Subject: Survey drone for hire and resale

Hello,

We hire out and sell measuring equipment to surveyors. Many now map open-cast mines and farmland from the air, and multicopters land before the job is done. We need a VTOL fixed-wing survey drone: up and down vertically from a small clearing, and on its wing in between. We expect to take about 150 a year.

It carries our mapping camera, looking straight down. The body is 100 x 62 x 40 mm, the lens 56 mm across and 33 mm long, the mass 0.38 kg, with four M3 threads on 60 x 40 mm in its back. Rate the bay for 0.8 kg, and keep motor vibration out of the pictures. Cruise should be 20 m/s for 1.3 hours on 330 W, at 9 kg ready to fly. Our chargers fix the battery: 44.4 V, 12 Ah, 78 x 190 x 84 mm, 2.5 kg.

Span may reach 2.8 m, but taken apart for an estate car, no piece may be longer than 1.4 m. One person should rig it in 15 minutes, with no wires to join by hand except the battery's.

It must stand 4 g in gusts and turns, and touchdowns at 1 m/s with 5 degrees of bank. It works outdoors from 0 to 40 °C, in full sun and the odd shower.

Hired equipment gets knocked about. Motors, their electronics, servos and control surfaces must be replaceable without cutting anything open. A button on the aircraft and a radio command must each stop everything that moves.

This is a mid-priced product: cost matters, but not before reliability. We understand that you have machining, sheet metal, woodworking, plastics forming and moulding, printing, welding and electronics assembly, with outside suppliers for castings, tubes, motors and standard parts.

Regards,
Purchasing, survey equipment

**Design reasoning**

**What hover and cruise ask**

I start with the energy. The pack holds 44.4 V x 12 Ah = 533 Wh. Cruise takes 330 W x 1.3 h = 429 Wh, which leaves 104 Wh for hovering and reserve.

I size the lift for 10.5 kg, because my first mass estimate with the full 0.8 kg payload comes out there and not at 9. That is 103 N, or 25.8 N for each of four rotors. On 16-inch propellers the ideal power is 232 W each. At a figure of merit of 0.65 and a drive efficiency of 0.9, hover draws about 1,590 W, or 36 A. A plain multicopter would empty the pack in 20 minutes, so the wing is essential. Two minutes of hover per flight cost 53 Wh and leave about 51 Wh in reserve.

In cruise, some 15 W go to electronics. With 65% propulsive efficiency, the rest allows 315 x 0.65 / 20 = 10 N of drag, so the aircraft needs a lift-to-drag ratio of about 10. That is modest, and it lets me leave four stopped propellers in the wind.

The other choice is to tilt two rotors forward for cruise. That saves the fifth motor, but puts a bearing, an actuator and flexing leads into the path of a rotor that holds the aircraft up. For a hire fleet I take fixed lift rotors and a separate pusher.

**Where the rotors stand**

Each side has a boom under the wing, 420 mm from the centre, with rotors 430 mm ahead of and behind the origin. The discs clear the wing's edges by about 85 mm. The booms run on to carry the tail, so the pusher can sit behind the pod; its disc passes the rear lift discs by about 25 mm and the ground by about 73 mm. A motor in the nose would take the battery's place, and I need those 2.5 kg forward to balance the tail.

I estimate the centre of mass 15 mm ahead of the rotors' middle. The front pair then carries 26.7 N each and needs about 0.59 N m, against 0.65 N m continuous and 0.9 N m peak. That margin is about a tenth and rests on guesses, so hover torque and motor heat have to be measured at 40 °C before release. If hover takes 6,000 rpm, 7,500 rpm gives 25.8 x 1.25² = 40 N. I design the seats for 45 N.

A boom made only of formed plastic shell, about 48 mm across, would let the tail sink some 45 mm under its 27 N control load. A carbon tube 22 x 20 mm gives about 10 mm, at roughly 60 MPa. So one tube runs from the front motor to the tail, and 0.95 mm shells merely fair it.

The tail is an inverted V with a level top that ties the booms together. Two ruddervators do the work of elevator and rudder. With a mean chord of 248 mm, its effective tail volume is about 0.58.

**A wing that comes apart**

The wing spans 2.5 m with 0.62 m². At 20 m/s the lift coefficient is 0.68; at a maximum of 1.3 it stalls near 14.5 m/s. One piece would break the 1.4 m limit, so two 1,150 mm panels slide onto carbon joiners through the pod.

At 4 g each panel lifts 185 N, about 545 mm outboard of the pod's side plates. That is 101 N m. If the 19.9 x 17 mm main joiner takes it alone, it sees 280 MPa; a 6061 aluminium tube of that section would already yield. Further out, a 20 x 18 mm carbon spar carries 105 N at a 346 mm lever at 9 kg, or 134 MPa; at 10.5 kg that becomes about 157 MPa.

The skins are 1.1 mm ASA. Glass laminate would be lighter, but twelve formed pieces per aircraft (ten half-shells and two hatches) make 1,800 a year, each needing hours of lay-up and cure. Heated sheet drawn into hollow tools takes minutes, and injection tools this large would not pay at 150 sets. Forming asks for open half-shells, so pod, booms and wing all split along their edges. The wing skins alone weigh about 1.2 kg. Plywood ribs and six thin ASA webs per panel support them.

ASA grows with heat and carbon hardly does: about 2 mm over the 680 mm spar for 30 °C. Each spar and sleeve in the wing is therefore bonded at one place and slides in its other ribs. The aileron's hinge rod stands 9 mm past its last bush for the same reason.

**Other pieces and how they are made**

Flat frames, decks and ribs are laser-cut birch plywood, slotted together. Side plates hang the pod's decks on the two sleeves that take the wing joiners. Parts with pockets in several directions, such as saddles, nacelle frames, servo wells and control surfaces, are sintered nylon, which needs no tools but does need ways out for powder. Aluminium goes where screws clamp or heat arrives: motor seats, bushes, collars and firewall.

Thin wing servos move the surfaces through equal 17 mm arms. At 25 m/s and a hinge-moment coefficient of 0.4, an aileron asks 0.23 N m and a ruddervator 0.15 N m, against 0.4 N m continuous.

The landing bows are 7075 strips, 4 mm thick, narrowing from 36 to 12 mm, with feet about 225 mm to each side. I estimate 24 mm of give at 1 m/s.

The camera hangs on four damping balls of 1.6 N/mm. With its cradle it weighs about 0.4 kg, so it sits at 20 Hz, well below the propellers' 90 to 100 Hz. Two posts catch the cradle if a ball tears.

**Leads that join themselves**

Keyed round plugs sit in the wing roots, under the wings and in the tail feet, and mate as the pieces slide home. Each wing plug carries two lift motors: 40 A at peak, behind a 40 A fuse. Two stalled servos return another 3.5 A through its minus contact, which is rated 45 A. All five motors together peak at 4 x 20 + 28 = 108 A, under the pack's 125 A fuse. Two hoses join the nose probe to the airspeed sensor.

**Building and mending it**

Each wing is built up in its lower skin and closed with the upper. The pod's chassis is fitted out on the bench, then bonded into its shell. In the field, with the rear hatch off, both wings go on first, then booms, then tail: two thumb screws, four M4 screws and two more thumb screws.

Lift motors come off with their seats, whose screws are reached through the vents below. The pusher's screws and its controller's are reached through the rear hatch; the lift motors' controllers are screwed into openings under the booms. Servos sit behind screwed covers, and hinge rods draw out endways.

**Where it stands against the brief**

- Ready-to-fly mass, 9 kg: missed. I estimate 10.1 kg, the price of formed sheet and nylon instead of laminate. A question for the buyer: will 10.1 kg do, or are laminated shells worth their cost, once I have worked out whether they save the 1.1 kg?
- Speed, 1.3 h and 330 W: to be tested. The energy sum closes, but it rests on the lift-to-drag ratio and on how far the pack may be drained.
- Camera and 0.8 kg bay: the mounting fits. Picture sharpness is to be tested; at 0.8 kg the mount drops to about 14 Hz. At 4 g the balls would then give 5 mm, but the posts stop the cradle after 2.5 mm; that rating needs a load test.
- Battery: met, the tray and its stops are drawn for the 78 x 190 x 84 mm pack.
- Span: met, 2.5 m of the 2.8 m allowed.
- Longest piece: met, with the joiners drawn out of the left wing. A boom is 1,247 mm, or 1,381 mm with its front propeller turned lengthwise.
- Rigging in 15 minutes: to be tested. The boom screws need a key.
- No wires joined by hand: met.
- 4 g: to be tested, above all for skin buckling. The joiner's 280 MPa must also be compared with the tube maker's compressive strength.
- Touchdown at 1 m/s and 5 degrees: to be tested, once I have worked out the bows' stress with one side down first.
- Cold: missed, until I know the battery voltage that still leaves enough lift to land at 0 °C.
- Heat and showers: to be tested. The upper hatches have gutters and seals, but the motors and the boom controllers' fins are open to rain. The controllers must be bought with sealed boards, which the parts list doesn't ask for yet, and the pod's inside temperature in full sun is still to be calculated.
- Replaceable parts: met.
- Stopping: met, through the autopilot. Button and radio each cut all nine of its outputs.
- Cost: not costed.

Two weaknesses remain. Four rotors give no spare, so losing one in hover loses the aircraft. The autopilot must therefore be set to keep every planned hover, and every change between rotors and wing, over ground that the pilot has marked, and the handbook must have that ground kept clear of people, the pilot included, as far as a fall in wind may reach; neither is done so far. And the lift reserve, about 1.55 times the weight on a good pack, shrinks as the battery empties. Before release, lift has to be measured at 0 °C on a pack drained as far as at landing, and the voltage at which the autopilot turns home set by it, which may cost cruise time. The model does not yet have this voltage.

design.py (build123d, millimetres) builds the pieces and their assembly, and ends with product, the parts list, where each made piece names the folder of its shop programs. Its other words: bodies: what moves as one, the first standing still; joins: how the copies of a body hold; joints: a tree, each at 0 in the pose drawn; loops: pins that close a linkage; cables: drawn only; order: each copy with the way it comes from, and how far; show: about six seconds of the product at work; yearly: how many are made in a year; spec: the ratings, loads, sizes and flows of such a product; drives: what moves each axis; tools: tool points with their payload; balances: it walks, flies, swims or balances. Part 1 of 4:

FILE: design.py
"""Twin-boom VTOL survey drone: four lift rotors, a pusher, ailerons and an inverted-V tail.

The nose points to -y, so +x is the aircraft's left. The origin lies on the floor under the middle of the four rotors.
"""
import math
from bisect import bisect
from collections import namedtuple
from functools import cache, partial

from build123d import *


# ---------------------------------------------------------------- sizes: shells and fits
SKIN = 1.1
BOOM_SKIN = 0.95  # a boom's shells only fair its tube
BOND = 0.05  # glue line
JOINT = 0.08  # a shell's trimmed edge stays so far short of the joint, for the glue
LINING = SKIN + 2 * BOND  # how far ribs and frames stay under the outside
BEAD = 0.3  # more room for a bead of glue on the flat of the lower wing skin, whose inside is less true
DRAFT = math.tan(math.radians(1.5))
SEAM = 0.4  # gap round a hatch
STRIP_W, BOOM_STRIP_W, STRIP_T, TAPE_T = 16, 12, 0.5, 0.3  # strips and tape that lap the shells' joints inside
NYLON_SKIN = 0.9
SLIP = 0.2  # play of tabs in slots and of tubes in holes
PRINT_PLAY, LEAD_IN = 0.25, 0.6  # round what is bonded into sintered nylon, or turns in it; chamfer at a socket's mouth
M3_CLEAR, M4_CLEAR = 3.4, 4.5
INSERT_D, INSERT_L = 5, 8  # heat-set insert M4
SMALL_PILOT, SMALL_CLEAR = 1.8, 2.5  # for tapping screws 2.2
DOWEL_D, DOWEL_L, DOWEL_HOLE = 2, 6, 2.1  # bonded pins ISO 2338

# ---------------------------------------------------------------- sizes: wing, in its own frame (x from the root, z = 0 the chord plane)
ROOT_X, WING_Z = 100, 285
DIHEDRAL, INCIDENCE = 1.5, 1
WING_ROWS = (  # x, leading edge, trailing edge, thickness
    (0, -165, 149, 41), (170, -153, 145, 39), (320, -142, 142, 37), (470, -129, 139, 35), (650, -111, 136, 32),
    (820, -87, 134, 29), (950, -54, 133, 25), (1030, -27, 132, 21), (1075, -6, 132, 18), (1110, 18, 132, 15),
    (1130, 39, 131, 12), (1142, 58, 125, 9), (1148, 74, 114, 6), (1150, 83, 106, 4))
PANEL = WING_ROWS[-1][0]
CAMBER, EDGE = 0.77, 1  # four times the rise of the mean line as a share of the thickness; half thickness of the trailing edge
MAIN_JOINER, REAR_JOINER = (-62, WING_Z + 13), (60, WING_Z + 7)  # y and height over the floor
MAIN_D, REAR_D, SLEEVE_WALL = 20, 10, 1  # carbon tubes
JOINER_PLAY, JOINER_CONE, SLEEVE_MOUTH = 0.1, 3, 0.5  # the joiners are ground so much under size, and end in cones so long; chamfer in a sleeve
MAIN_REACH, REAR_REACH = 335, 165  # into each wing
SPAR, SPAR_D, SPAR_FROM, SPAR_TO = (-34, 4.2), 20, 150, 830  # outer spar, close behind the main sleeve
WEB_T, WEB_Y, WEB_LAP, WEB_RIM, WEB_PITCH = 1, 69, 5.5, 6, 50  # thickness; the rear web; height at which webs and ribs are halved; round and between windows
WEBS = {  # y, from x, to x: they stand from skin to skin, and keep the skins from buckling up to 4 g
    "inner front": (-78, 16, 307.5), "inner middle": (-18, 16, 307.5), "inner rear": (40, 16, 307.5),
    "outer front": (-52, 337, 818.5), "outer middle": (8, 337, 818.5), "rear": (WEB_Y, 337, 1001.9)}
WEB_LANDS, WEB_LAND_L = {"inner front": 200, "inner middle": 272, "inner rear": 60, "outer front": 540, "outer middle": 740, "rear": 420}, 24  # x at which a web rests on the lower skin and sets its bead of glue
ROOT_PLUG, WING_LOCK = (-26, WING_Z + 9), (16, WING_Z + 8)  # y and height over the floor
PLUG_D, PLUG_L, PLUG_GAP = 20, 13, 0.6  # round plug, 2 power and 5 signal contacts
PLUG_FLAT, PLUG_SHOULDER = 1, 1.5  # depth of the flat that clocks a plug, and the ledge that it is pushed against
LOCK_SEAT = 78  # where the wing's thumb screw bears, from the centre line
LANDS, LAND_L = {"middle": 0.39, "servo": 0.39, "outer": 0.38, "end": 0.36, "tip": 0.27}, 7  # share of the chord where a plywood rib rests on the lower skin and sets its bead of glue
RIB_T, INNER_RIB_T = 2, 3  # the inner rib hands the spar's bending to the main joiner, and stays solid between them
POWER_HOLE, SERVO_WAY, SERVO_WAY_D = (16, 10), (28, 6), 9  # for the boom's leads; y, z and size of the way for a servo's lead
SERVO_SLOT = (13, 6)  # passes a servo's plug in its socket, 10.2 x 3.9
RIBS = {  # x of the middle, and windows (from y, to y)
    "inner": (160, ((-130, -88),)), "middle": (467, ((-106, -62), (17, 58))),
    "servo": (641, ((-92, -62),)), "outer": (820, ((-10, 58),)),
    "end": (1003, ((13, 58),)), "tip": (1075, ((20, 70),))}
ROOT_RIB_T, BOOM_RIB_T, BOOM_RIB_WEB = 10, 26, 3
FAIRING_ROWS = (  # x, fillet ahead of the nose, behind the trailing edge, swelling above and below
    (0, 0, 0, 0, 0), (-5, 2, 2, 0.2, 0.5), (-11, 8, 9, 0.6, 2), (-20, 17, 22, 1.6, 5), (-34, 26, 36, 4, 8))
AILERON_FROM, AILERON_TO, AILERON_GAP = 470.5, 999.5, 1.5
AILERON_PEG = (26, -1.7)  # the aileron is bonded from two lengths at its outer hinge, to fit the powder bed
HINGE_Y, HINGE_Z, HINGE_D = 82, 3.5, 2
HINGE_BUSH, GUIDE_TUBE = (3.5, 2.05, 3), (3.2, 2.2)  # outside, bore and length; the tube leads the aileron's rod in from the root
KEEPER_T, KEEPER_GRIP, KEEPER_W, KEEPER_ARM, KEEPER_SUNK = 2, 4, 6, 7, 4.4  # the tab on a hinge rod's end
AILERON_NOSE = (8, 6.9)  # radius at each end
SHROUD = 5.5  # the skins end so far ahead of the hinge
LUG_R, LUG_SLOT = 4, 3.6  # hinge lugs, and their slots in a control surface
AILERON_RANGE, RUDDERVATOR_RANGE = (-28, 22), (-20, 28)  # positive: trailing edge up

# ---------------------------------------------------------------- sizes: servo linkage (x along the hinge, y aft, z out of the upper face)
SERVO_AT, ARM = (-50, -1.5), 17
SERVO_CASE, SERVO_T, SERVO_OFFSET, SERVO_EARS, EAR_T = 30, 10, 9, 37, 2
WELL_FACE, COVER_T = -6.5, 1
COVER_AT, COVER_SIZE = (-12, -41.5), (44, 47)
WELL_NECK = 2  # stands through the wing's lower skin, round the cover
COVER_SCREWS = ((-28, -61), (5, -23))
HORN_FROM, HORN_TO, BALL_AT, BALL_D, BALL_L = 3, 5.5, 3.5, 5, 5.7
HORN_ROOT = 3  # a horn's root starts so far behind the hinge, to pass the skin's lip at full down
AILERON_LINK_X, AILERON_LINK_TILT, TAIL_LINK_X = 626, 3.3, -95

# ---------------------------------------------------------------- sizes: pod, in its own frame (z = 0 the joint of its shells)
POD_Z, POD_TILT = WING_Z - 28, 3
POD_ROWS = (  # y, half width, height above and below the joint, fullness above and below (2 is an ellipse)
    (-582, 8, 8, 8, 2, 2), (-574, 19, 16, 16, 2.1, 2.1), (-554, 35, 28, 29, 2.1, 2.1), (-520, 52, 42, 46, 2.3, 2.3),
    (-478, 65, 53, 61, 2.5, 2.5), (-400, 80, 66, 78, 2.7, 2.8), (-300, 87, 75, 88, 3, 3), (-200, 92, 77, 94, 3.4, 3),
    (-100, 94, 74, 98, 3.9, 3), (0, 94, 68, 100, 4, 3), (95, 94, 59, 96, 3.8, 3), (150, 90, 53, 86, 3.2, 2.8),
    (190, 77, 48, 72, 2.7, 2.5), (235, 60, 41, 54, 2.3, 2.3), (280, 42, 34, 38, 2.1, 2.1), (310, 30, 29, 29, 2, 2))
NOSE_Y, CONE_Y = POD_ROWS[0][0], POD_ROWS[-1][0]
Hatch = namedtuple("Hatch", "side corners screws")
HATCHES = {  # upper or lower shell; half outline (x, y, corner radius); thumb screws
    "front": Hatch(1, ((55, -476, 36), (68, -300, 400), (68, -126, 14)), ((0, -463),)),
    "rear": Hatch(1, ((69, -58, 8), (69, 115, 120), (45, 238, 14)), ((58, -47), (-58, -47), (39, 215), (-39, 215))),
    "belly": Hatch(-1, ((68, -76, 16), (68, 60, 16)), ((0, -66), (0, 50)))}
RIM_LAP, RIM_T = 7, 1.3  # ledge under each hatch
GUTTER, GUTTER_OUT, SEAL_IN, SEAL_W, SEAL_T = 1.4, 1, 2, 3, 2  # under the upper hatches' seams: its depth and outer edge, and the foam tape that is its inner bank
GUTTER_DRAINS, BELLY_DRAINS, DRAIN_D = {"front": (57, -440), "rear": (47, 224)}, (-266, -192, 110), 4
THUMB_NECK = 3  # diameter and length of the neck on which a hatch's screw hangs in its hatch
TONGUE_X, TONGUE_Y, KEEPER_Y, TONGUE_PITCH = 35, -141, -112, 11
TONGUE_TOP = 1.42  # under the outside of the hatch
ANTENNA_Y, ANTENNA_SIZE = -100, (36, 32, 22)
ANTENNA_LEAD_Y, ANTENNA_HOLE = ANTENNA_Y - 4, 9
INLET_Y, INLET, INLET_SLOTS, INLET_PITCH = -440, (50, 3.5), 4, 6.5  # cooling air comes in by a grille under the nose and leaves round the pusher's motor
WHIPS, WHIP_STUD, WHIP_HOLE = {"data": ((-50, 108), 100), "control": ((-26, 213), 45)}, (6.35, 7), 6.5  # place on the belly and length; SMA thread 1/4-36
PITOT_D, PITOT_OUT, NOSE_BUSH_L = 5, 58, 4
PLY = 3  # frames and decks
NOSE_FRAME_Y, BATTERY_FRAME_Y, MAIN_FRAME_Y, REAR_FRAME_Y, LEG_FRAME_Y, FIREWALL_Y = -496, -249, -92, 78, 171, 290.5  # middles
FIREWALL_SLOT, FIREWALL_SLOT_X, GROMMET_T = (13, 5.4), 17.4, 0.8  # holds the motor's three leads, well inside its magnet ring
FIREWALL_VENT, FIREWALL_VENT_X = (24, 8), 28
POD_STRIP = (-545, 287)  # from y, to y
TRAY_Z, DECK_Z, REAR_DECK_Z = -46.5, -1.5, -23.5  # middles
REAR_DECK_W = 116
TAB, TRAY_TABS, DECK_TABS, SIDE_PLATE_X, SIDE_TAB_Z = 16, (-22, 22), (-36, 36), 55.5, 26
BATTERY_SIZE, BATTERY_Y, STRAPS, STRAP_W, STRAP_T = (78, 190, 84), -368, (-418, -318), 20, 1.2
BATTERY_STOP, BATTERY_PLAY = (76, 6), 0.5  # a cleat at each end of the pack
BOARD_SIZE, BOARD_HOLES, BOARD_Y, BOARD_T = (96, 84), (88, 76), -166, 1.6
HEXAGON_STANDOFF_M = 3  # thread, major diameter
HEXAGON_STANDOFF_L = 10  # length
HEXAGON_STANDOFF_AF = 5.5  # width across flats
HEXAGON_STANDOFF_DEPTH = 5.0  # thread depth from each end; half of L where it runs right through
BOARD_PLUGS = {"battery": (0, -17.5), "left": (41, -20), "right": (-41, -20), "pusher": (22.5, -34),
               "autopilot": (-12, 36), "reserve": (12, 36), "camera": (28, 36), "servos": (-43, 22)}
AS150_PITCH, XT60_PITCH, VH_PITCH = 14, 7.2, 3.96  # between the contacts of these plugs
CAMERA_Y, CAMERA_SIZE, LENS, CAMERA_SCREWS = -8, (100, 62, 40), (56, 33), (60, 40)
CRADLE_SIZE, ISOLATORS, ISOLATOR_H, ISOLATOR_NECK = (106, 108), (88, 80), 10, 7
CATCH_Y, CATCH_D, CATCH_HEAD, CATCH_GAP = 42, 8, (17, 2.5), 2.5  # two posts that stop the cradle's sway and catch it if its dampers tear
DRIVER_HOLE = 7  # in the deck over each of the camera's screws
WINDOW_D, WINDOW_T, WINDOW_Z = 72, 2, -96
AUTOPILOT_SIZE, PAD_T = (44, 84, 18), 3
PUSHER_ESC_AT, ARMING_AT, RADIO_AT, RECEIVER_AT, RTK_AT, AIRSPEED_AT = (30, 168), (84, -150), (-34, 118), (-34, 185), (0, 60), (0, -480)
REGULATOR_AT, REGULATOR_SIZE, CLEAT = (-24, -109), (46, 18, 10), (14, 14)  # the servos' regulator; a cleat under each of the controller's screws
PUSHER_LEADS = (62, -15)  # x and z at which the pusher's supply passes the frames, under the deck
BUTTON_D, BUTTON_L, BUTTON_HOLE = 7, 12, 7.2
RADIO_SIZE, RECEIVER_SIZE, RTK_SIZE, AIRSPEED_SIZE = (30, 56, 12), (22, 40, 10), (50, 22, 12), (24, 18, 10)
LEGS = {"front": (-228, 147, 42), "rear": (150, 170, 47)}  # y on the pod, height of the bow's top, slope of its legs; it stands with one wing on too
LEG_T, LEG_W, LEG_TOE, LEG_TOP, LEG_FOOT, LEG_BEND, LEG_SCREWS = 4, 36, 12, 86, 25, 20, (44, 20)
LEG_NECK, LEG_CORNER, LEG_BLOCK_H, NUT_PLATE = (52, LEG_W), 4, 20, (8, 30, 5)
KEEL_X, KEEL_T = 14, 2  # two webs of each leg block, which reach from frame to frame
LEG_FLANGE, LEG_WALL_T = 68, 2.5  # width of a leg block's flange and of its cross wall, which is bonded flat on the nearer frame

# ---------------------------------------------------------------- sizes: booms, about their own axis
BOOM_X, BOOM_Z, ROTOR_Y = 420, WING_Z - 31, 430
BOOM_ROWS = (  # as POD_ROWS
    (-499, 3, 3, 3, 2, 2), (-496, 9, 8, 8, 2, 2), (-489, 18, 16, 14, 2.1, 2.1), (-478, 27, 23, 19, 2.3, 2.3), (-460, 34, 28, 24, 2.7, 2.6),
    (-430, 38, 30, 26, 3, 2.6), (-395, 35, 29, 26, 2.9, 2.6), (-350, 28, 25, 25, 2.6, 2.6), (-290, 25, 23, 24, 2.5, 2.6),
    (-200, 25, 23, 23, 2.5, 2.5), (-100, 25, 24, 23, 2.5, 2.5), (100, 25, 24, 23, 2.5, 2.5), (200, 24, 23, 23, 2.5, 2.5),
    (290, 24, 23, 24, 2.5, 2.6), (350, 27, 25, 25, 2.6, 2.6), (395, 35, 29, 26, 2.9, 2.6), (430, 37, 30, 26, 3, 2.6),
    (465, 33, 28, 25, 2.6, 2.6), (505, 22, 21, 19, 2.2, 2.2), (545, 16, 15, 15, 2, 2), (592, 14, 14, 14, 2, 2))
BOOM_END = BOOM_ROWS[-1][0]
BOOM_STRIP = (-476, 560)  # from y, to y
BOOM_SCREWS, BOOM_PLUG_Y = (-88, 68), 4
BUSH_D, BUSH_L, BUSH_FLANGE, BUSH_SUNK, BOOM_SCREW_HOLE = 8, 13, 9.6, 3, 10
TUBE_D, SOCKET_D, TUBE_FROM = 22, 25, -466  # one carbon tube 22 x 20, from the front motor to the tail's collar
SADDLE_FROM, SADDLE_TO, SADDLE_W, SADDLE_WALL, SADDLE_Z, SADDLE_RING = -124, 124, 30, 1.5, (17, 38), (26, 36)
MOTOR_WELL, MOTOR_VENT = 64, (42, 50)  # the vent also shows a driver the seat's screws
SEAT_SIZE, SEAT_Z, SEAT_T, SEAT_FLOOR, SEAT_SCREWS = (44, 54), 12, 5, 3, (33, 41)
SEAT_CORNER, SEAT_HOLE, SEAT_NOTCH, SEAT_NOTCH_X = 10, 11, 12, 18  # the notch passes the motor's leads
SPACER_D, SPACER_L, WASHER_T = 6, 10, 0.5  # aluminium spacers take the seat screws' clamping force
ESC_AT, ESC_SIZE, ESC_EARS, ESC_Z, ESC_OPENING = 71, (24, 48, 11), 57, -17.5, (28, 68)  # from the motor toward the wing
FORMER_Y, FORMER_T, FORMER_RIM, END_RING_L = 35, 2, 3, 8
DOWEL_R, COLLAR_DOWEL, TUBE_SLOT, TUBE_SLOT_Y = 14.5, 15, (14, 4), 486  # where a dowel ends, and the collar's from the tube's end; the way in for the tail's lead
COLLAR_Y, FOOT_Y = 690, 712
COLLAR_D, COLLAR_SPIGOT, COLLAR_IN, COLLAR_OUT, COLLAR_GROOVE = 28, 19.9, 30, 36, (12, 17, 22)
COLLAR_BORE, COLLAR_WAY, COLLAR_HOLLOW, COLLAR_HOLLOW_L = 12, 10, 16, 52  # for the plug, for its lead, and to save weight
TAIL_LOCK_Y = 724

# ---------------------------------------------------------------- sizes: tail
TAIL_TOP, TAIL_ANGLE = 103, 45  # half width of the level top, slope of the panels
TAIL_FRONT, TAIL_CHORD, TAIL_THICK, TAIL_EDGE, TAIL_HINGE = 744, 170, 15.3, 0.6, 863
TAIL_SPAN = (BOOM_X - TAIL_TOP) / math.cos(math.radians(TAIL_ANGLE))
TAIL_Z = BOOM_Z + TAIL_SPAN * math.sin(math.radians(TAIL_ANGLE))
FOOT_D, FOOT_END = 28, 950
FOOT_JOINT = -74  # the panel is bonded to a stub on its foot, to fit the powder bed
RUDDERVATOR_FROM, RUDDERVATOR_TO, RUDDERVATOR_NOSE, RUDDERVATOR_LUG = -420, -42, 4.9, -240  # along the panel from the foot
TAIL_SPAR_Y, TAIL_SPAR_D, TAIL_PEG_Y, TAIL_LEAD_Y = 783, 8, 832, 793
TAIL_ROD_L, TAIL_SPAR_L, TAIL_SPAR_IN, TAIL_KEEPER_X = 444, 455, 11, 12  # the spar reaches so far past the foot's axis; the seat of the rod's tab
TAIL_SCREW_X, TAIL_SCREWS, TAIL_SCREW_Z = 9, (783, 868), 3.2
TAIL_JOINER_T, TAIL_JOINER_IN, TAIL_JOINER_OUT, TAIL_JOINER_EDGE = 3, 24, 15, 6

# ---------------------------------------------------------------- sizes: motors and propellers
Motor = namedtuple("Motor", "bell stator stack height base base_t shaft bearing bearing_w circle screw slots poles notch clip")
Circlip = namedtuple("Circlip", "thick groove slot back lug lug_w hole gap")
CLIP_6, CLIP_8 = Circlip(0.7, 5.7, 0.8, 1.3, 2.7, 2.4, 1.2, 1.5), Circlip(0.8, 7.6, 0.9, 1.5, 3.2, 2.4, 1.2, 1.8)  # DIN 471
LIFT = Motor(59, 52, 12, 33, 46, 5.5, 6, 15, 5, 25, 3, 24, 22, 12, CLIP_6)  # four M3 on a 25 circle
PUSH = Motor(50, 41, 25, 48, 46, 7, 8, 19, 6, 30, 4, 12, 14, 18, CLIP_8)  # four M4 on a 30 circle
PROP_SCREWS, PROP_BORE = 12, 4  # two M3, 12 apart, round a 4 bore
LIFT_HUB, PROP_PLATE = (22, 7), (20, 2)
PUSH_HUB, PUSH_ADAPTER = (30, 16), 18
PUSH_SCREWS, PUSH_FLANGE, PUSH_PLATE = 20, (28, 8), (28, 3)  # four M3 on a 20 circle drive the propeller, whichever way it turns
LIFT_BLADE = ((7, 16, 5.5, 0), (20, 20, 4.5, 12), (38, 31, 3.2, 18), (62, 38, 2.8, 17), (100, 35, 2.4, 15.5), (145, 28, 1.9, 11), (182, 20, 1.4, 9), (198, 15, 1.1, 8), (203, 8, 0.8, 8))  # radius, chord, thickness, angle
PUSH_BLADE = ((9, 19, 12, 25), (25, 22, 11, 33), (50, 27, 8, 33), (85, 31, 6, 25), (125, 29, 4.5, 18), (165, 23, 3.2, 14), (194, 16, 2.2, 12), (203, 11, 1.4, 11))
ROTORS = {  # x, y, angle of the blades at rest, sense seen from above (1: anticlockwise)
    "front left": (BOOM_X, -ROTOR_Y, 66, -1), "rear left": (BOOM_X, ROTOR_Y, 45, 1),
    "front right": (-BOOM_X, -ROTOR_Y, 21, 1), "rear right": (-BOOM_X, ROTOR_Y, -22, -1)}
PUSHER_ANGLE = 27

# ---------------------------------------------------------------- frames
UP, DOWN = (Align.CENTER, Align.CENTER, Align.MIN), (Align.CENTER, Align.CENTER, Align.MAX)
ALONG_X, ALONG_Y, FORWARD, OVER = Rot(0, 90, 0), Rot(-90, 0, 0), Rot(90, 0, 0), Rot(0, 180, 0)  # turn z to +x, +y, -y and -z
POD = Pos(0, 0, POD_Z) * Rot(POD_TILT, 0, 0)
WING = Pos(ROOT_X, 0, WING_Z) * Rot(0, -DIHEDRAL, 0) * Rot(-INCIDENCE, 0, 0)
IN_POD, IN_WING = POD.inverse(), WING.inverse()
BOOM = Pos(BOOM_X, 0, BOOM_Z)
SLOPE = Rot(0, TAIL_ANGLE, 0)  # a tail panel runs along -x of this
AILERON_HINGE = Pos(0, HINGE_Y, HINGE_Z)
AILERON_LINK = Pos(AILERON_LINK_X, HINGE_Y, HINGE_Z) * Rot(AILERON_LINK_TILT, 0, 0)
TAIL_LINK = Pos(TAIL_LINK_X, TAIL_HINGE, 0)
PUSHER = POD * Pos(0, FIREWALL_Y + PLY / 2, 0) * ALONG_Y


def twin(place):
    """The same place on the right side, for a piece that is mirrored or is symmetric about its own YZ plane."""
    p = Plane(place)
    return Plane((-p.origin.X, p.origin.Y, p.origin.Z), (p.x_dir.X, -p.x_dir.Y, -p.x_dir.Z), (-p.z_dir.X, p.z_dir.Y, p.z_dir.Z)).location


def both(*places):
    """The places on the left side, then their twins."""
    return [*places, *map(twin, places)]


def across(at, x):
    """A place on a level line across the aircraft, with z pointing outboard."""
    return Pos(x, *at) * ALONG_X


def grid(size):
    return [(i * size[0] / 2, j * size[1] / 2) for i in (-1, 1) for j in (-1, 1)]


def mirrored(part):
    with BuildPart() as other:
        add(part.mirror(Plane.YZ))
    return other.part


# ---------------------------------------------------------------- outer surfaces
@cache
def between(rows, at):
    """The sizes at a place between rows, on smooth curves that never overshoot them; straight on beyond the ends."""
    k = min(max(bisect([row[0] for row in rows], at) - 1, 0), len(rows) - 2)
    steps = [b[0] - a[0] for a, b in zip(rows, rows[1:])]
    h, t, sizes = steps[k], (at - rows[k][0]) / steps[k], []
    for i in range(1, len(rows[0])):
        rates = [(b[i] - a[i]) / step for a, b, step in zip(rows, rows[1:], steps)]
        inner = [3 * (g + j) / ((2 * j + g) / p + (j + 2 * g) / q) if p * q > 0 else 0 for p, q, g, j in zip(rates, rates[1:], steps, steps[1:])]
        slopes = [1.5 * rates[0] - inner[0] / 2, *inner, 1.5 * rates[-1] - inner[-1] / 2]
        a, b, p, q = rows[k][i], rows[k + 1][i], slopes[k] * h, slopes[k + 1] * h
        sizes.append(a + p * t if t < 0 else b + q * (t - 1) if t > 1 else (1 + 2 * t) * (1 - t) ** 2 * a + t * (1 - t) ** 2 * p + t * t * (3 - 2 * t) * b + t * t * (t - 1) * q)
    return sizes


def stations(rows, start, end):
    """Where a loft takes its sections: at the rows, and twice between each two."""
    marks = [start, *(row[0] for row in rows if start + 1 < row[0] < end - 0.5), end]
    return [a + (b - a) * k / 3 for a, b in zip(marks, marks[1:]) for k in range(3)] + [end]


def curve(points):
    return Edge.make_spline(points, parameters=list(range(len(points))))


def closed(*edges):
    """An outline of these edges, each joined to the next by a straight line."""
    gaps = [(a @ 1, b @ 0) for a, b in zip(edges, edges[1:] + edges[:1])]
    return Wire([e for edge, (p, q) in zip(edges, gaps) for e in ([edge, Edge.make_line(p, q)] if (p - q).length > 1e-6 else [edge])])


def naca(s):
    """Half thickness of a four-digit NACA section of thickness 1, at the share s squared of its chord."""
    return 5 * (0.2969 * s - 0.126 * s ** 2 - 0.3516 * s ** 4 + 0.2843 * s ** 6 - 0.1036 * s ** 8)


def wing_point(x, s, side):
    """A point of the wing's upper (side 1) or lower face; s runs from the nose (0) to the trailing edge (1)."""
    front, back, thick = between(WING_ROWS, x)
    u = s * s
    return Vector(x, front + (back - front) * u, side * (thick * naca(s) + EDGE * u) + thick * CAMBER * u * (1 - u))


def hull_point(rows, y, s, side):
    """A point of the upper (side 1) or lower half of pod or boom; s runs from +x (0) over the crown to -x (1)."""
    wide, up, down, full_up, full_down = between(rows, y)
    high, n = (up, full_up) if side > 0 else (down, full_down)
    c, d = math.cos(math.pi * s), math.sin(math.pi * s)
    r = (abs(c) ** n + abs(d) ** n) ** (-1 / n)
    return Vector((wide - DRAFT * high * r * d) * r * c, y, side * high * r * d)


def normal(surface, at, s, side, step=1e-3):
    along = surface(at + step, s, side) - surface(at - step, s, side)
    return along.cross(surface(at, s + step, side) - surface(at, s - step, side)).normalized() * side


def under(surface, at, s, side, depth):
    """The point of the same section that lies so deep under the surface."""
    if not depth:
        return surface(at, s, side)
    n = normal(surface, at, s, side)
    flat = Vector(0, n.Y, n.Z) if surface is wing_point else Vector(n.X, 0, n.Z)
    return surface(at, s, side) - flat * (depth / flat.dot(flat))


def crossing(value, inside, outside):
    """Where value, positive at inside, falls to zero on the way to outside."""
    for _ in range(18):
        middle = (inside + outside) / 2
        inside, outside = (middle, outside) if value(middle) > 0 else (inside, middle)
    return inside


def wing_line(x, side, depth=0, ends=(0, 1)):
    return [under(wing_point, x, ends[0] + (ends[1] - ends[0]) * k / 16, side, depth) for k in range(17)]


def wing_height(x, y, side, depth=0):
    s = crossing(lambda s: y - under(wing_point, x, s, side, depth).Y, 0.05, 1)
    return under(wing_point, x, s, side, depth).Z


def hull_line(rows, y, side, depth=0, past=0):
    return [under(partial(hull_point, rows), y, -past + (1 + 2 * past) * k / 20, side, depth) for k in range(21)]


@cache
def wing_half(side, start=0, end=PANEL):
    """All that lies between the chord plane and the wing's upper or lower face."""
    lines = [wing_line(x, side) for x in stations(WING_ROWS, start, end)]
    return Solid.make_loft([closed(curve(p), Edge.make_line((p[-1].X, p[-1].Y, 0), p[0])) for p in lines])


def wing_room(side):
    """The room under a wing skin; it is open at the root and toward the other skin."""
    sections = []
    for x in stations(WING_ROWS, -2, PANEL - 1.5):
        ends = [crossing(lambda s: side * under(wing_point, x, s, side, SKIN).Z + 0.1, 0.55, end) for end in (-0.05, 1.05)]
        sections.append(closed(curve(wing_line(x, side, SKIN, ends))))
    return Solid.make_loft(sections)


def tape_end(x):
    """How far round the nose the leading edge's tape reaches."""
    nose = under(wing_point, x, 0, 1, SKIN)
    return crossing(lambda s: STRIP_W / 2 - (under(wing_point, x, s, 1, SKIN) - nose).length, 0, 0.5)


def rib_lines(x, depth=LINING, ends=None):
    """A rib's upper edge from nose to tail, and its lower edge back; it starts behind the tape."""
    ends = ends or (tape_end(x) + 0.01, 0.94)
    lower = [p + Vector(0, 0, BEAD * min(1, 0.2 + (k / 4) ** 2)) for k, p in enumerate(wing_line(x, -1, depth, ends))]
    return wing_line(x, 1, depth, ends), lower[::-1]


def rib_outline(x, depth=LINING, ends=None):
    return closed(*map(curve, rib_lines(x, depth, ends)))


def wing_block(start, end, depth=LINING, ends=None):
    """A length of the wing's inside."""
    return Solid.make_loft([rib_outline(x, depth, ends) for x in (start, (start + end) / 2, end)])


@cache
def hull_half(rows, side, start, end, depth=0):
    """The upper or lower half of pod or boom; with a depth, the room inside, which reaches past the joint."""
    lines = [hull_line(rows, y, side, depth, 0.01 if depth else 0) for y in stations(rows, start, end)]
    if not depth:
        lines = [[p + Vector(0, 0, side * JOINT) if k in (0, len(line) - 1) else p for k, p in enumerate(line)] for line in lines]
    return Solid.make_loft([closed(curve(line)) for line in lines])


def shell_wall(rows):
    return BOOM_SKIN if rows is BOOM_ROWS else SKIN


def strip_line(rows, y, depth):
    """Points (x, z) across the joint of the shells, as far as its strip reaches and so deep under the outside."""
    half, points = (BOOM_STRIP_W if rows is BOOM_ROWS else STRIP_W) / 2, []
    for z in (-half, -half / 2, 0, half / 2, half):
        walls = [under(partial(hull_point, rows), y, math.asin(abs(z) / high) / math.pi, side, depth) for side, high in zip((1, -1), between(rows, y)[1:3])]
        points.append(Vector(min(p.X for p in walls), math.copysign(min(abs(p.Z) for p in walls), z)))
    return points


def former_outline(rows, y, thick, deeper=0):
    """The face (x, z) of a frame of that thickness that lies against both shells, or so much deeper."""
    halves, depth = [], shell_wall(rows) + 2 * BOND + deeper
    for side in (1, -1):
        faces = zip(hull_line(rows, y - thick / 2, side, depth), hull_line(rows, y + thick / 2, side, depth))
        halves.append([min((Vector(p.X, p.Z) for p in pair), key=abs) for pair in faces])
    joint = Vector(min(halves[0][0].X, halves[1][0].X), 0)
    return Face(closed(curve([joint, *halves[0][1:-1], -joint]), curve([-joint, *halves[1][-2:0:-1], joint])))


def frame_outline(rows, y, thick):
    """A former with a flat on each side, which passes the strip."""
    half = min(strip_line(rows, y + way * thick / 2, shell_wall(rows) + 2 * BOND + STRIP_T)[0].X for way in (1, -1)) - SLIP
    return (former_outline(rows, y, thick) & Face.make_rect(2 * half, 400)).face()


def seam_strip(rows, span):
    """Laps the joint of the shells on the +x side; drawn as it lies there."""
    depths = [shell_wall(rows) + 2 * BOND + more for more in (0, STRIP_T)]
    lines = [[[Vector(p.X, y, p.Y) for p in strip_line(rows, y, depth)] for depth in depths] for y in stations(rows, *span)]
    with BuildPart() as strip:
        add(Solid.make_loft([closed(curve(outer), curve(inner[::-1])) for outer, inner in lines]))
    return strip.part


def on_pod(x, y, side=1):
    """A place on the pod's outside, with z pointing out of it."""
    surface = partial(hull_point, POD_ROWS)
    s = crossing(lambda s: surface(y, s, side).X - x, 0, 1)
    n = normal(surface, y, s, side)
    return Plane(surface(y, s, side), Vector(0, side, 0).cross(n), n).location


def tail_outline(depth=0):
    """The tail's section (y, z), or the room so deep inside it."""
    ends, points = ((0.16, 0.95) if depth else (0, 1)), []
    for k in range(17):
        s = ends[0] + (ends[1] - ends[0]) * k / 16
        rise = TAIL_THICK * (naca(s + 1e-4) - naca(s)) / 1e-4
        inward = Vector(rise, -2 * TAIL_CHORD * s).normalized()
        points.append(Vector(TAIL_FRONT + TAIL_CHORD * s * s, TAIL_THICK * naca(s) + TAIL_EDGE * s * s) + inward * depth)
    lower = [Vector(p.X, -p.Y) for p in points]
    return Face(closed(curve(lower), curve(points[::-1])) if depth else closed(curve(points[::-1] + lower[1:])))


def teardrop(x, nose, chord, drop, edge):
    """The section of a control surface about its hinge: a round nose, and flanks to a trailing edge that lies lower by drop."""
    lean, wedge = math.atan2(-drop, chord), math.asin((nose - edge) / math.hypot(chord, drop))
    rim = [Vector(x, nose * math.cos(a), nose * math.sin(a)) for a in (lean + math.pi / 2 - wedge, math.pi, lean - math.pi / 2 + wedge)]
    return closed(Edge.make_three_point_arc(*rim), Edge.make_line((x, chord, -drop - edge), (x, chord, -drop + edge)))


def blade(rows):
    """One blade along +x; it turns anticlockwise about z and blows toward -z."""
    sections = []
    for r, chord, thick, angle in rows:
        spots = [(s, side) for side, order in ((1, range(6, 0, -1)), (-1, range(7))) for s in (0.99 * k / 6 for k in order)]
        points = [Vector(r, chord * (0.42 - s * s), side * thick * naca(s) + 0.12 * chord * s * s * (1 - s * s) * (r > 30)) for s, side in spots]
        sections.append(closed(curve([p.rotate(Axis.X, angle) for p in points])))
    return Solid.make_loft(sections)


def propeller(rows, hub, bore, screws):
    with BuildPart() as prop:
        Cylinder(hub[0] / 2, hub[1], align=UP)
        with Locations((0, 0, hub[1] / 2)), PolarLocations(0, 2):
            add(blade(rows))
        Hole(bore / 2)
        with Locations(*screws):
            Hole(1.6)
    return prop.part


LIFT_HUB_SCREWS = [(way * PROP_SCREWS / 2, 0) for way in (1, -1)]
PUSH_HUB_SCREWS = [(x * PUSH_SCREWS / 2, y * PUSH_SCREWS / 2) for x, y in ((1, 0), (0, 1), (-1, 0), (0, -1))]


@cache
def make_anticlockwise_propeller():
    return propeller(LIFT_BLADE, LIFT_HUB, PROP_BORE + 0.05, LIFT_HUB_SCREWS)


def make_clockwise_propeller():
    return mirrored(make_anticlockwise_propeller())


def make_pusher_propeller():
    """Its z points aft: the blades' leading edges lie toward the motor."""
    with BuildPart() as prop:
        add(propeller(PUSH_BLADE, PUSH_HUB, PUSH.shaft + 0.1, PUSH_HUB_SCREWS).mirror(Plane.XY.offset(PUSH_HUB[1] / 2)).mirror(Plane.XZ))
    return prop.part


# ---------------------------------------------------------------- shared features
def pocket(place, d, depth):
    """A round hole from place along its -z."""
    with Locations(place):
        Cylinder(d / 2, depth, align=DOWN, mode=Mode.SUBTRACT)


def lead_in(place, d):
    with Locations(place * Pos(0, 0, LEAD_IN)):
        Cone(d / 2 - LEAD_IN, d / 2 + 2 * LEAD_IN, 3 * LEAD_IN, align=DOWN, mode=Mode.SUBTRACT)


def socket(place, d, depth):
    """A pocket with a lead-in at its mouth."""
    pocket(place * Pos(0, 0, 2), d, depth + 2)
    lead_in(place, d)


def plug_outline(d):
    """The section of a round connector, with its flat toward +y."""
    with BuildSketch() as outline:
        Circle(d / 2)
        with Locations((0, d / 2)):
            Rectangle(d, 2 * PLUG_FLAT, mode=Mode.SUBTRACT)
    return outline.sketch


def plug_seat(place, d, length, sunk=0):
    """The bore for one half of a connector that meets the other at place."""
    extrude(place * Pos(0, 0, -length) * plug_outline(d + PRINT_PLAY), amount=length + 3, mode=Mode.SUBTRACT)
    pocket(place, d - 2 * PLUG_SHOULDER, length + 2 * PLUG_SHOULDER)
    lead_in(place * Pos(0, 0, -sunk), d + PRINT_PLAY)


def boss(place, d, length):
    with Locations(place):
        Cylinder(d / 2, length, align=DOWN)


def insert_hole(place):
    pocket(place, INSERT_D, INSERT_L + 1.5)


def punch(sketch, side):
    """Cuts an outline through the upper or lower shell."""
    extrude(sketch, amount=150, dir=(0, 0, side), mode=Mode.SUBTRACT)


def rounded_patch(at, size, radius):
    with BuildSketch() as patch:
        with Locations(at):
            RectangleRounded(*size, radius)
    return patch.sketch


def plate(sketch, thick, plane=Plane.XY):
    """A flat piece that lies evenly about that plane."""
    with BuildPart() as flat:
        extrude(plane * sketch, amount=thick / 2, both=True, dir=plane.z_dir)
    return flat.part


def holes(places, d):
    with Locations(*places):
        Circle(d / 2, mode=Mode.SUBTRACT)


def turned(profile):
    """A round piece about z, from the (radius, z) corners of its section."""
    with BuildPart() as part:
        with BuildSketch(Plane.XZ):
            Polygon(*profile, align=None)
        revolve(axis=Axis.Z)
    return part.part


def tube(d, bore, length):
    with BuildPart() as part:
        with BuildSketch():
            Circle(d / 2)
            if bore:
                Circle(bore / 2, mode=Mode.SUBTRACT)
        extrude(amount=length)
    return part.part


# ---------------------------------------------------------------- servo linkage
SERVO_PLACE = Pos(0, *SERVO_AT) * ALONG_X
ARM_PIN, HORN_PIN = Pos(0, SERVO_AT[0], SERVO_AT[1] - ARM), Pos(0, 0, -ARM)
EAR_SCREWS = [(-SERVO_CASE / 2, SERVO_AT[0] + SERVO_OFFSET + way * SERVO_EARS / 2) for way in (-1, 1)]


def servo_well(link):
    """Cuts the pockets for a servo, its arm, its lead, its screws and its cover."""
    deep = SERVO_T + SLIP
    with Locations(link * Pos(0, 0, WELL_FACE)):
        with Locations(COVER_AT):
            Box(COVER_SIZE[0] + 2 * SEAM, COVER_SIZE[1] + 2 * SEAM, 10, align=DOWN, mode=Mode.SUBTRACT)
        with Locations((-SERVO_CASE / 2, SERVO_AT[0] + SERVO_OFFSET)):
            Box(SERVO_CASE + 2 * SLIP, SERVO_CASE + 2 * SLIP, deep, align=UP, mode=Mode.SUBTRACT)
            Box(10, SERVO_EARS + 7, (SERVO_T + EAR_T) / 2, align=UP, mode=Mode.SUBTRACT)  # ears
        with Locations((3.5, SERVO_AT[0])):
            Box(9, 18, deep, align=UP, mode=Mode.SUBTRACT)  # arm
    with Locations(link * Pos(-SERVO_CASE - 5, SERVO_AT[0] + 1, SERVO_AT[1])):
        Box(12, *SERVO_SLOT, mode=Mode.SUBTRACT)  # the lead's socket is drawn out here, and pushed back with the plug in it
    for x, y in EAR_SCREWS:
        pocket(link * Pos(x, y, SERVO_AT[1]) * OVER, SMALL_PILOT, 6.2)
    for x, y in COVER_SCREWS:
        pocket(link * Pos(x, y, WELL_FACE) * OVER, SMALL_PILOT, 7)


def well_block(link, low, high):
    return link * Pos(COVER_AT[0] + 1, COVER_AT[1], low) * Solid.make_box(COVER_SIZE[0] + 8, COVER_SIZE[1] + 5, high - low, Plane((-COVER_SIZE[0] / 2 - 5, -COVER_SIZE[1] / 2 - 2.5, 0)))


def horn(link):
    """Adds the horn to a control surface."""
    with BuildSketch(Plane.YZ.offset(HORN_FROM), mode=Mode.PRIVATE) as side:
        Polygon((-3.2, -ARM), (3.2, -ARM), (16, -2), (HORN_ROOT, -2), align=None)
        with Locations((0, -ARM)):
            Circle(3.2)
            Circle(1.05, mode=Mode.SUBTRACT)
    add(link * Solid.extrude(side.sketch.face(), (HORN_TO - HORN_FROM, 0, 0)))


def servo_cover_outline():
    with BuildSketch() as cover:
        with Locations(COVER_AT):
            RectangleRounded(*COVER_SIZE, 2)
        with Locations(((HORN_FROM + HORN_TO) / 2, SERVO_AT[0])):
            SlotOverall(19, 4.5, rotation=90, mode=Mode.SUBTRACT)
        with Locations(*COVER_SCREWS):
            Circle(SMALL_CLEAR / 2, mode=Mode.SUBTRACT)
    return cover.sketch


COVER_PLANE = Plane((0, 0, 0), x_dir=(0, 0, 1), z_dir=(-1, 0, 0))


def make_servo_cover():
    return plate(servo_cover_outline(), COVER_T, COVER_PLANE)


def make_servo_case():
    """Thin wing servo; z is its output."""
    with BuildPart() as case:
        with Locations((0, SERVO_OFFSET, 0)):
            Box(SERVO_T, SERVO_CASE, SERVO_CASE, align=DOWN)
        fillet(case.edges().filter_by(Axis.X), 1.5)
        with BuildSketch(Plane.YZ):
            with Locations((SERVO_OFFSET, -SERVO_CASE / 2)):
                RectangleRounded(SERVO_EARS + 6, 8, 2)
                with GridLocations(SERVO_EARS, 0, 2, 1):
                    Circle(1.2, mode=Mode.SUBTRACT)
        extrude(amount=EAR_T / 2, both=True)
        pocket(Pos(), 6.04, 6)  # ball-raced output
    return case.part


def make_servo_output():
    """The 6 mm spline with its arm, which points to -y."""
    with BuildPart() as output:
        with Locations((0, 0, -6)):
            Cylinder(3, 6 + HORN_FROM, align=UP)
        with BuildSketch(Plane.XY.offset(HORN_FROM)):
            Circle(4.2)
            Polygon((-2.6, -ARM), (2.6, -ARM), (3.6, 0), (-3.6, 0), align=None)
            with Locations((0, -ARM)):
                Circle(2.6)
                Circle(1.05, mode=Mode.SUBTRACT)
        extrude(amount=HORN_TO - HORN_FROM)
    return output.part


def make_link_ball():
    with BuildPart() as ball:
        with Locations((0, 0, BALL_AT)):
            Sphere(BALL_D / 2)
        Cylinder(1.6, BALL_L, align=UP)
        split(bisect_by=Plane.XY.offset(BALL_L), keep=Keep.BOTTOM)
        Hole(1.02)
    return ball.part


def keeper_outline(grow=0):
    with BuildSketch() as outline:
        with Locations((0, KEEPER_ARM / 2)):
            SlotCenterToCenter(KEEPER_ARM, KEEPER_W + 2 * grow, rotation=90)
    return outline.sketch


def make_rod_keeper():
    """Bonded on the end of a hinge rod and held by one screw; the rod is drawn out by it."""
    with BuildPart() as keeper:
        extrude(keeper_outline(), amount=KEEPER_T)
        Cylinder(KEEPER_W / 2 - 0.5, KEEPER_GRIP, align=UP)
        Hole((HINGE_D + SLIP) / 2)
        with Locations((0, KEEPER_ARM)):
            Hole(SMALL_CLEAR / 2)
    return keeper.part


def keeper_seat(place):
    extrude(place * keeper_outline(SEAM), amount=6, mode=Mode.SUBTRACT)
    pocket(place * Pos(0, KEEPER_ARM, 0), SMALL_PILOT, 5.5)


def hinge_rod(length):
    """Its far end is pointed, to find the bushes."""
    return turned(((0, 0), (HINGE_D / 2, 0), (HINGE_D / 2, length - 2), (0.2, length), (0, length)))


ROD_L = math.hypot(*SERVO_AT)


def make_pushrod():
    """M2 rod with a ball link at each end; from the servo's arm along +y."""
    with BuildPart() as rod:
        with Locations(ALONG_Y):
            Cylinder(1, ROD_L, align=UP)
        for y, way in ((0, 1), (ROD_L, -1)):
            with Locations((0, y, 0)):
                Cylinder(3.8, 2.6, rotation=(0, 90, 0))
                with Locations((0, way * 9.5, 0)):
                    Cylinder(2, 13, rotation=(90, 0, 0))
                Sphere(BALL_D / 2 + 0.02, mode=Mode.SUBTRACT)
    return rod.part


# ---------------------------------------------------------------- wing
def underside(y):
    """Height over the floor of the wing's lower face above the boom."""
    p = IN_WING * Pos(BOOM_X, y, WING_Z)
    return round((WING * Pos(p.position.X, p.position.Y, wing_height(p.position.X, p.position.Y, -1))).position.Z, 1)


BUSH_PLACES = [Pos(BOOM_X, y, underside(y) - BUSH_SUNK) for y in BOOM_SCREWS]
BOOM_PLUG = Pos(BOOM_X, BOOM_PLUG_Y, underside(BOOM_PLUG_Y)) * Rot(0, 0, -90)  # its key faces outboard, so a boom fits its own wing only
BOOM_RIB_X = BOOM_X - ROOT_X


def well_opening(grow=0):
    centre = (AILERON_LINK * Pos(*COVER_AT, WELL_FACE)).position
    return rounded_patch((centre.X, centre.Y), [size + 2 * (WELL_NECK + grow) for size in COVER_SIZE], 3 + grow)


def skin_openings(side):
    """What the router cuts out of a wing skin, seen square to the chord plane."""
    with BuildSketch() as cuts:
        with Locations(((AILERON_FROM + AILERON_TO) / 2, HINGE_Y - SHROUD + 40)):
            RectangleRounded(AILERON_TO - AILERON_FROM + 2 * AILERON_GAP, 80, 2)
        for place in BUSH_PLACES:
            p = (IN_WING * place * Pos(0, 0, BUSH_SUNK if side < 0 else 30)).position
            with Locations((p.X, p.Y)):
                Circle((BOOM_SCREW_HOLE if side > 0 else BUSH_D + 1) / 2)
        if side < 0:  # plug and servo
            p = (IN_WING * BOOM_PLUG).position
            with Locations((p.X, p.Y)):
                Circle(PLUG_D / 2 + SEAM)
            add(well_opening(SLIP / 2))
    return cuts.sketch


@cache
def wing_skin(side):
    with BuildPart() as skin:
        add(wing_half(side, JOINT))
        add(wing_room(side), mode=Mode.SUBTRACT)
        split(bisect_by=Plane.XY.offset(side * JOINT), keep=Keep.TOP if side > 0 else Keep.BOTTOM)
        extrude(skin_openings(side), amount=50, both=True, dir=(0, 0, 1), mode=Mode.SUBTRACT)
    return skin.part


def make_left_upper_wing_skin():
    return wing_skin(1)


def make_left_lower_wing_skin():
    return wing_skin(-1)


def make_right_upper_wing_skin():
    return mirrored(wing_skin(1))


def make_right_lower_wing_skin():
    return mirrored(wing_skin(-1))


def level_in_wing(at, x):
    """Where a level tube passes the rib at x: y and z in the wing's frame."""
    p = (IN_WING * across(at, ROOT_X + x)).position
    return p.Y, p.Z


def wing_rib_outline(name, thick=RIB_T):
    x, windows = RIBS[name]
    face = x + thick / 2
    upper, lower = (partial(wing_height, face, side=side, depth=LINING) for side in (1, -1))
    with BuildSketch() as rib:
        add(Face(closed(*(curve([(p.Y, p.Z) for p in line[::-1]]) for line in rib_lines(face)))))
        if name in LANDS:
            y = wing_point(face, math.sqrt(LANDS[name]), -1).Y
            ends = [(at, wing_height(face, at, -1, SKIN)) for at in (y - LAND_L / 2, y + LAND_L / 2)]
            Polygon(*ends, *[(at, z + 2) for at, z in ends[::-1]], align=None)
        for a, b in windows:
            top, bottom = min(upper(a + 5), upper(b - 5)) - 3.5, max(lower(a + 5), lower(b - 5)) + 3.5
            with Locations(((a + b) / 2, (top + bottom) / 2)):
                SlotOverall(b - a, top - bottom, mode=Mode.SUBTRACT)
        if x < BOOM_RIB_X:
            with Locations((BOOM_PLUG_Y, level_in_wing(ROOT_PLUG, PLUG_L)[1])):
                SlotOverall(*POWER_HOLE, mode=Mode.SUBTRACT)
            holes([SERVO_WAY], SERVO_WAY_D)
        for y, start, end in WEBS.values():
            if start < x < end:
                with Locations((y, WEB_LAP)):
                    Rectangle(WEB_T + SLIP, 30, align=(Align.CENTER, Align.MIN), mode=Mode.SUBTRACT)
        if x < SPAR_TO:
            with Locations(SPAR):
                Circle((SPAR_D + SLIP) / 2, mode=Mode.SUBTRACT)
        for at, d, reach in ((MAIN_JOINER, MAIN_D, MAIN_REACH), (REAR_JOINER, REAR_D, REAR_REACH)):
            if x < reach:
                with Locations(level_in_wing(at, x)):
                    Circle(d / 2 + SLEEVE_WALL + SLIP / 2, mode=Mode.SUBTRACT)
        if AILERON_FROM < x < AILERON_TO:  # it ends in a hinge lug
            with Locations((WEB_Y + 3, 0)):
                Rectangle(100, 60, align=(Align.MIN, Align.CENTER), mode=Mode.SUBTRACT)
            with Locations((HINGE_Y - 4, HINGE_Z)):
                SlotCenterToCenter(8, 2 * LUG_R)
        if x < AILERON_TO + 5:
            holes([(HINGE_Y, HINGE_Z)], (GUIDE_TUBE if x < AILERON_FROM else HINGE_BUSH)[0] + SLIP)
    return rib.sketch


def make_inner_rib():
    return plate(wing_rib_outline("inner", INNER_RIB_T), INNER_RIB_T, Plane.YZ)


def make_middle_rib():
    return plate(wing_rib_outline("middle"), RIB_T, Plane.YZ)


def make_servo_rib():
    return plate(wing_rib_outline("servo"), RIB_T, Plane.YZ)


def make_outer_rib():
    return plate(wing_rib_outline("outer"), RIB_T, Plane.YZ)


def make_end_rib():
    return plate(wing_rib_outline("end"), RIB_T, Plane.YZ)


def make_tip_rib():
    return plate(wing_rib_outline("tip"), RIB_T, Plane.YZ)


LUGS = [RIBS[name][0] for name in ("servo", "outer")]

def wing_web(name):
    """Halved into the ribs that it crosses. The rear web shuts the wing's box, and has no windows."""
    y, start, end = WEBS[name]
    ribs = [(x, INNER_RIB_T if rib == "inner" else RIB_T) for rib, (x, _) in RIBS.items() if start < x < end]
    marks, bays = [start + (end - start) * k / 10 for k in range(11)], [start, *(x for x, _ in ribs), end]

    def edge(x, side):
        return side * min(side * wing_height(x, y + way * WEB_T / 2, side, LINING) for way in (1, -1)) + BEAD * (side < 0)

    with BuildSketch() as web:
        add(Face(closed(*(curve([(x, edge(x, side)) for x in marks][::-side]) for side in (1, -1)))))
        ends = [(x, edge(x, -1) - BEAD) for x in (WEB_LANDS[name] - WEB_LAND_L / 2, WEB_LANDS[name] + WEB_LAND_L / 2)]
        Polygon(*ends, *[(x, z + 2) for x, z in ends[::-1]], align=None)
        for x, thick in ribs:
            with Locations((x, WEB_LAP + BOND)):
                Rectangle(thick + SLIP, 30, align=(Align.CENTER, Align.MAX), mode=Mode.SUBTRACT)
        for a, b in zip(bays, bays[1:]) if name != "rear" else ():
            count, top, bottom = round((b - a) / WEB_PITCH), edge(b, 1) - WEB_RIM, edge(b, -1) + WEB_RIM
            pitch = (b - a - 2 * WEB_RIM) / count
            with Locations(((a + b) / 2, (top + bottom) / 2)), GridLocations(pitch, 0, count, 1):
                SlotOverall(pitch - WEB_RIM, top - bottom, mode=Mode.SUBTRACT)
    return plate(web.sketch, WEB_T, Plane.YZ)


def make_inner_front_web():
    return wing_web("inner front")


def make_inner_middle_web():
    return wing_web("inner middle")


def make_inner_rear_web():
    return wing_web("inner rear")


def make_outer_front_web():
    return wing_web("outer front")


def make_outer_middle_web():
    return wing_web("outer middle")


def make_rear_web():
    return wing_web("rear")


TAPE_SPAN = (ROOT_RIB_T + 1, RIBS["end"][0])


@cache
def make_left_nose_tape():
    """Laps the joint of the skins inside the leading edge; drawn as it lies there."""
    def line(x, depth):
        reach = tape_end(x)
        return [under(wing_point, x, reach * abs(k) / 4, 1 if k >= 0 else -1, depth) for k in range(-4, 5)]

    with BuildPart() as tape:
        add(Solid.make_loft([closed(curve(line(x, LINING)), curve(line(x, LINING + TAPE_T)[::-1])) for x in stations(WING_ROWS, *TAPE_SPAN)]))
    return tape.part


def make_right_nose_tape():
    return mirrored(make_left_nose_tape())


ROOT_FACE = ROOT_X - 0.2  # where the plugs meet
LOCK_INSERT = across(WING_LOCK, ROOT_X + 0.2) * OVER
AILERON_KEEPER = across((HINGE_Y, HINGE_Z), KEEPER_SUNK) * OVER


@cache
def make_left_root_rib():
    """A tray, open toward the tip, with bosses for the sleeves, the plug, the lock and the hinge rod's tab."""
    sleeves = ((MAIN_JOINER, MAIN_D + 2 * SLEEVE_WALL), (REAR_JOINER, REAR_D + 2 * SLEEVE_WALL))
    with BuildPart() as rib:
        add(wing_block(0, ROOT_RIB_T, ends=(0.09, 0.94)))
        add(wing_block(1.6, ROOT_RIB_T + 1, LINING + 1.2, (0.14, 0.88)), mode=Mode.SUBTRACT)
        for at, d in (*sleeves, (WING_LOCK, 8)):
            boss(IN_WING * across(at, ROOT_X + PLUG_L), d + 3, PLUG_L - 0.8)
        boss(IN_WING * across(ROOT_PLUG, ROOT_FACE + PLUG_L + PLUG_SHOULDER), PLUG_D + 3, PLUG_L + 0.5)
        extrude(AILERON_KEEPER * Pos(0, 0, KEEPER_SUNK - 1) * keeper_outline(1.6), amount=-ROOT_RIB_T)
        for at, d in sleeves:
            pocket(IN_WING * across(at, ROOT_X + 20), d + PRINT_PLAY, 30)
            lead_in(IN_WING * across(at, ROOT_X + PLUG_L), d + PRINT_PLAY - LEAD_IN)
        pocket(IN_WING * across(WING_LOCK, ROOT_X + 20), INSERT_D, 30)
        plug_seat(IN_WING * across(ROOT_PLUG, ROOT_FACE) * OVER, PLUG_D, PLUG_L)
        keeper_seat(AILERON_KEEPER)
        pocket(AILERON_KEEPER, GUIDE_TUBE[0] + PRINT_PLAY, ROOT_RIB_T)
    return rib.part


def make_right_root_rib():
    return mirrored(make_left_root_rib())


@cache
def make_left_boom_rib():
    """The hardpoint that ties the boom's two screws to sleeve and spar: a tray whose web lies outboard of the plug, so that only the servo's lead cuts it."""
    start = WEBS["inner front"][2] + 0.5
    end = start + BOOM_RIB_T
    sleeve, spar, plug = IN_WING * across(MAIN_JOINER, ROOT_X + start) * OVER, across(SPAR, start) * OVER, IN_WING * BOOM_PLUG * OVER
    with BuildPart() as room:
        add(wing_block(start - 1, end - BOOM_RIB_WEB, LINING + 1.2, (0.2, 0.88)))
        pocket(sleeve * Pos(0, 0, 5), MAIN_D + 6, 40)
        pocket(spar * Pos(0, 0, 5), SPAR_D + 4, 40)
        with Locations((end, (MAIN_JOINER[0] + SPAR[0]) / 2, 0), *[(end, y, 0) for y in BOOM_SCREWS]):
            Box(2 * (end - BOOM_RIB_X), 6, 100, mode=Mode.SUBTRACT)  # ties
        pocket(plug * Pos(0, 0, 5), PLUG_D + 3.4, PLUG_L + PLUG_SHOULDER + 5)
        for place in BUSH_PLACES:
            pocket(IN_WING * place * Pos(0, 0, 60), BOOM_SCREW_HOLE + 4, 70)
    with BuildPart() as rib:
        add(wing_block(start, end))
        add(room.part, mode=Mode.SUBTRACT)
        socket(sleeve, MAIN_D + 2 * SLEEVE_WALL + PRINT_PLAY, 40)
        socket(spar, SPAR_D + PRINT_PLAY, 40)
        plug_seat(plug, PLUG_D, PLUG_L, LINING + BEAD)
        pocket(across(SERVO_WAY, end + 1), SERVO_WAY_D, BOOM_RIB_WEB + 2)
        socket(across((HINGE_Y, HINGE_Z), start) * OVER, GUIDE_TUBE[0] + PRINT_PLAY, BOOM_RIB_T + 1)
        for place in BUSH_PLACES:
            pocket(IN_WING * place * Pos(0, 0, BUSH_L - 2) * OVER, BOOM_SCREW_HOLE, 50)
            pocket(IN_WING * place * Pos(0, 0, BUSH_L), BUSH_D + PRINT_PLAY, 20)
    return rib.part


def make_right_boom_rib():
    return mirrored(make_left_boom_rib())


BUSH_PROFILE = ((M4_CLEAR / 2, 0), (BUSH_D / 2 - 0.5, 0), (BUSH_D / 2, 0.5), (BUSH_D / 2, BUSH_L - 2), (BUSH_FLANGE / 2, BUSH_L - 2), (BUSH_FLANGE / 2, BUSH_L), (M4_CLEAR / 2, BUSH_L))


def make_boom_bush():
    """Takes the screw's clamping force, and dowels the boom to the wing."""
    return turned(BUSH_PROFILE)


@cache
def make_left_servo_well():
    with BuildPart() as well:
        add(well_block(AILERON_LINK, -12, 5.8))
        add(wing_block(AILERON_LINK_X - 50, AILERON_LINK_X + 30), mode=Mode.INTERSECT)
        with BuildPart():
            extrude(well_opening(), amount=20, dir=(0, 0, -1))
            add(wing_half(-1, AILERON_LINK_X - 50, AILERON_LINK_X + 30), mode=Mode.INTERSECT)
        servo_well(AILERON_LINK)
    return well.part


def make_right_servo_well():
    return mirrored(make_left_servo_well())


def flap_bushes(start, end, lugs):
    """Where a control surface's bushes begin: one in each end rib, and one beside each lug."""
    return [start, *(x - LUG_SLOT / 2 - HINGE_BUSH[2] for x in lugs), end - HINGE_BUSH[2]]


def control_surface(start, end, section, lugs, link):
    """A hollow flap about the x axis, with ribs whose bushes run on the hinge rod; section(x, wall) gives its outline."""
    rib, beside = HINGE_BUSH[2], LUG_SLOT / 2 + HINGE_BUSH[2]
    ribs = sorted([(start, start + rib), (end - rib, end), *((x - beside, x + beside) for x in lugs), (link.position.X + HORN_FROM - 1, link.position.X + HORN_TO + 1)])
    with BuildPart() as flap:
        add(Solid.make_loft([section(x, 0) for x in (start, end)], True))
        for (_, a), (b, _) in zip(ribs, ribs[1:]):
            add(Solid.make_loft([section(x, NYLON_SKIN) for x in (a, b)], True), mode=Mode.SUBTRACT)
        horn(link)
        with Locations(*[(x, -5, 0) for x in lugs]):
            Box(LUG_SLOT, 2 * (LUG_R + 7), 30, mode=Mode.SUBTRACT)
        pocket(Pos(end + 1, 0, 0) * ALONG_X, HINGE_BUSH[0] + SLIP, end - start + 2)
        pocket(Pos(end + 1, 12, -0.6 if start > 0 else 0) * ALONG_X, 4.2, end - start + 2)  # lets the powder out
    return flap.part


def aileron_section(x, wall):
    share = (x - AILERON_FROM) / (AILERON_TO - AILERON_FROM)
    nose = AILERON_NOSE[0] + (AILERON_NOSE[1] - AILERON_NOSE[0]) * share
    inner, outer = (between(WING_ROWS, at)[1] - HINGE_Y for at in (AILERON_FROM, AILERON_TO))
    chord = inner + (outer - inner) * share
    short = 3 if wall else 0
    return teardrop(x, nose - wall, chord - short, HINGE_Z * (1 - short / chord), 0.4 if wall else EDGE)


@cache
def whole_aileron():
    return control_surface(AILERON_FROM, AILERON_TO, aileron_section, LUGS, AILERON_HINGE.inverse() * AILERON_LINK)


@cache
def make_left_aileron():
    with BuildPart() as aileron:
        add(whole_aileron())
        split(bisect_by=Plane.YZ.offset(LUGS[1]), keep=Keep.BOTTOM)
        pocket(across(AILERON_PEG, LUGS[1]), 4 + SLIP, 6)
    return aileron.part


@cache
def make_left_aileron_tip():
    with BuildPart() as tip:
        add(whole_aileron())
        split(bisect_by=Plane.YZ.offset(LUGS[1]), keep=Keep.TOP)
        boss(across(AILERON_PEG, LUGS[1] + 1), 4, 5)
    return tip.part


def make_right_aileron():
    return mirrored(make_left_aileron())


def make_right_aileron_tip():
    return mirrored(make_left_aileron_tip())


# ---------------------------------------------------------------- pod
def hatch_outline(name, grow=0):
    half = HATCHES[name].corners
    corners = [*half, *((-x, y, r) for x, y, r in half[::-1])]
    with BuildSketch() as outline:
        Polygon(*[(x, y) for x, y, _ in corners], align=None)
        for x, y, r in corners:
            fillet(outline.vertices().sort_by_distance((x, y, 0))[0], r)
        if grow:
            offset(amount=grow)
    return outline.sketch


def hatch_span(name):
    corners = HATCHES[name].corners
    return corners[0][1] - RIM_LAP - 3, corners[-1][1] + RIM_LAP + 14


def hatch_screws(name):
    return [on_pod(x, y, HATCHES[name].side) for x, y in HATCHES[name].screws]
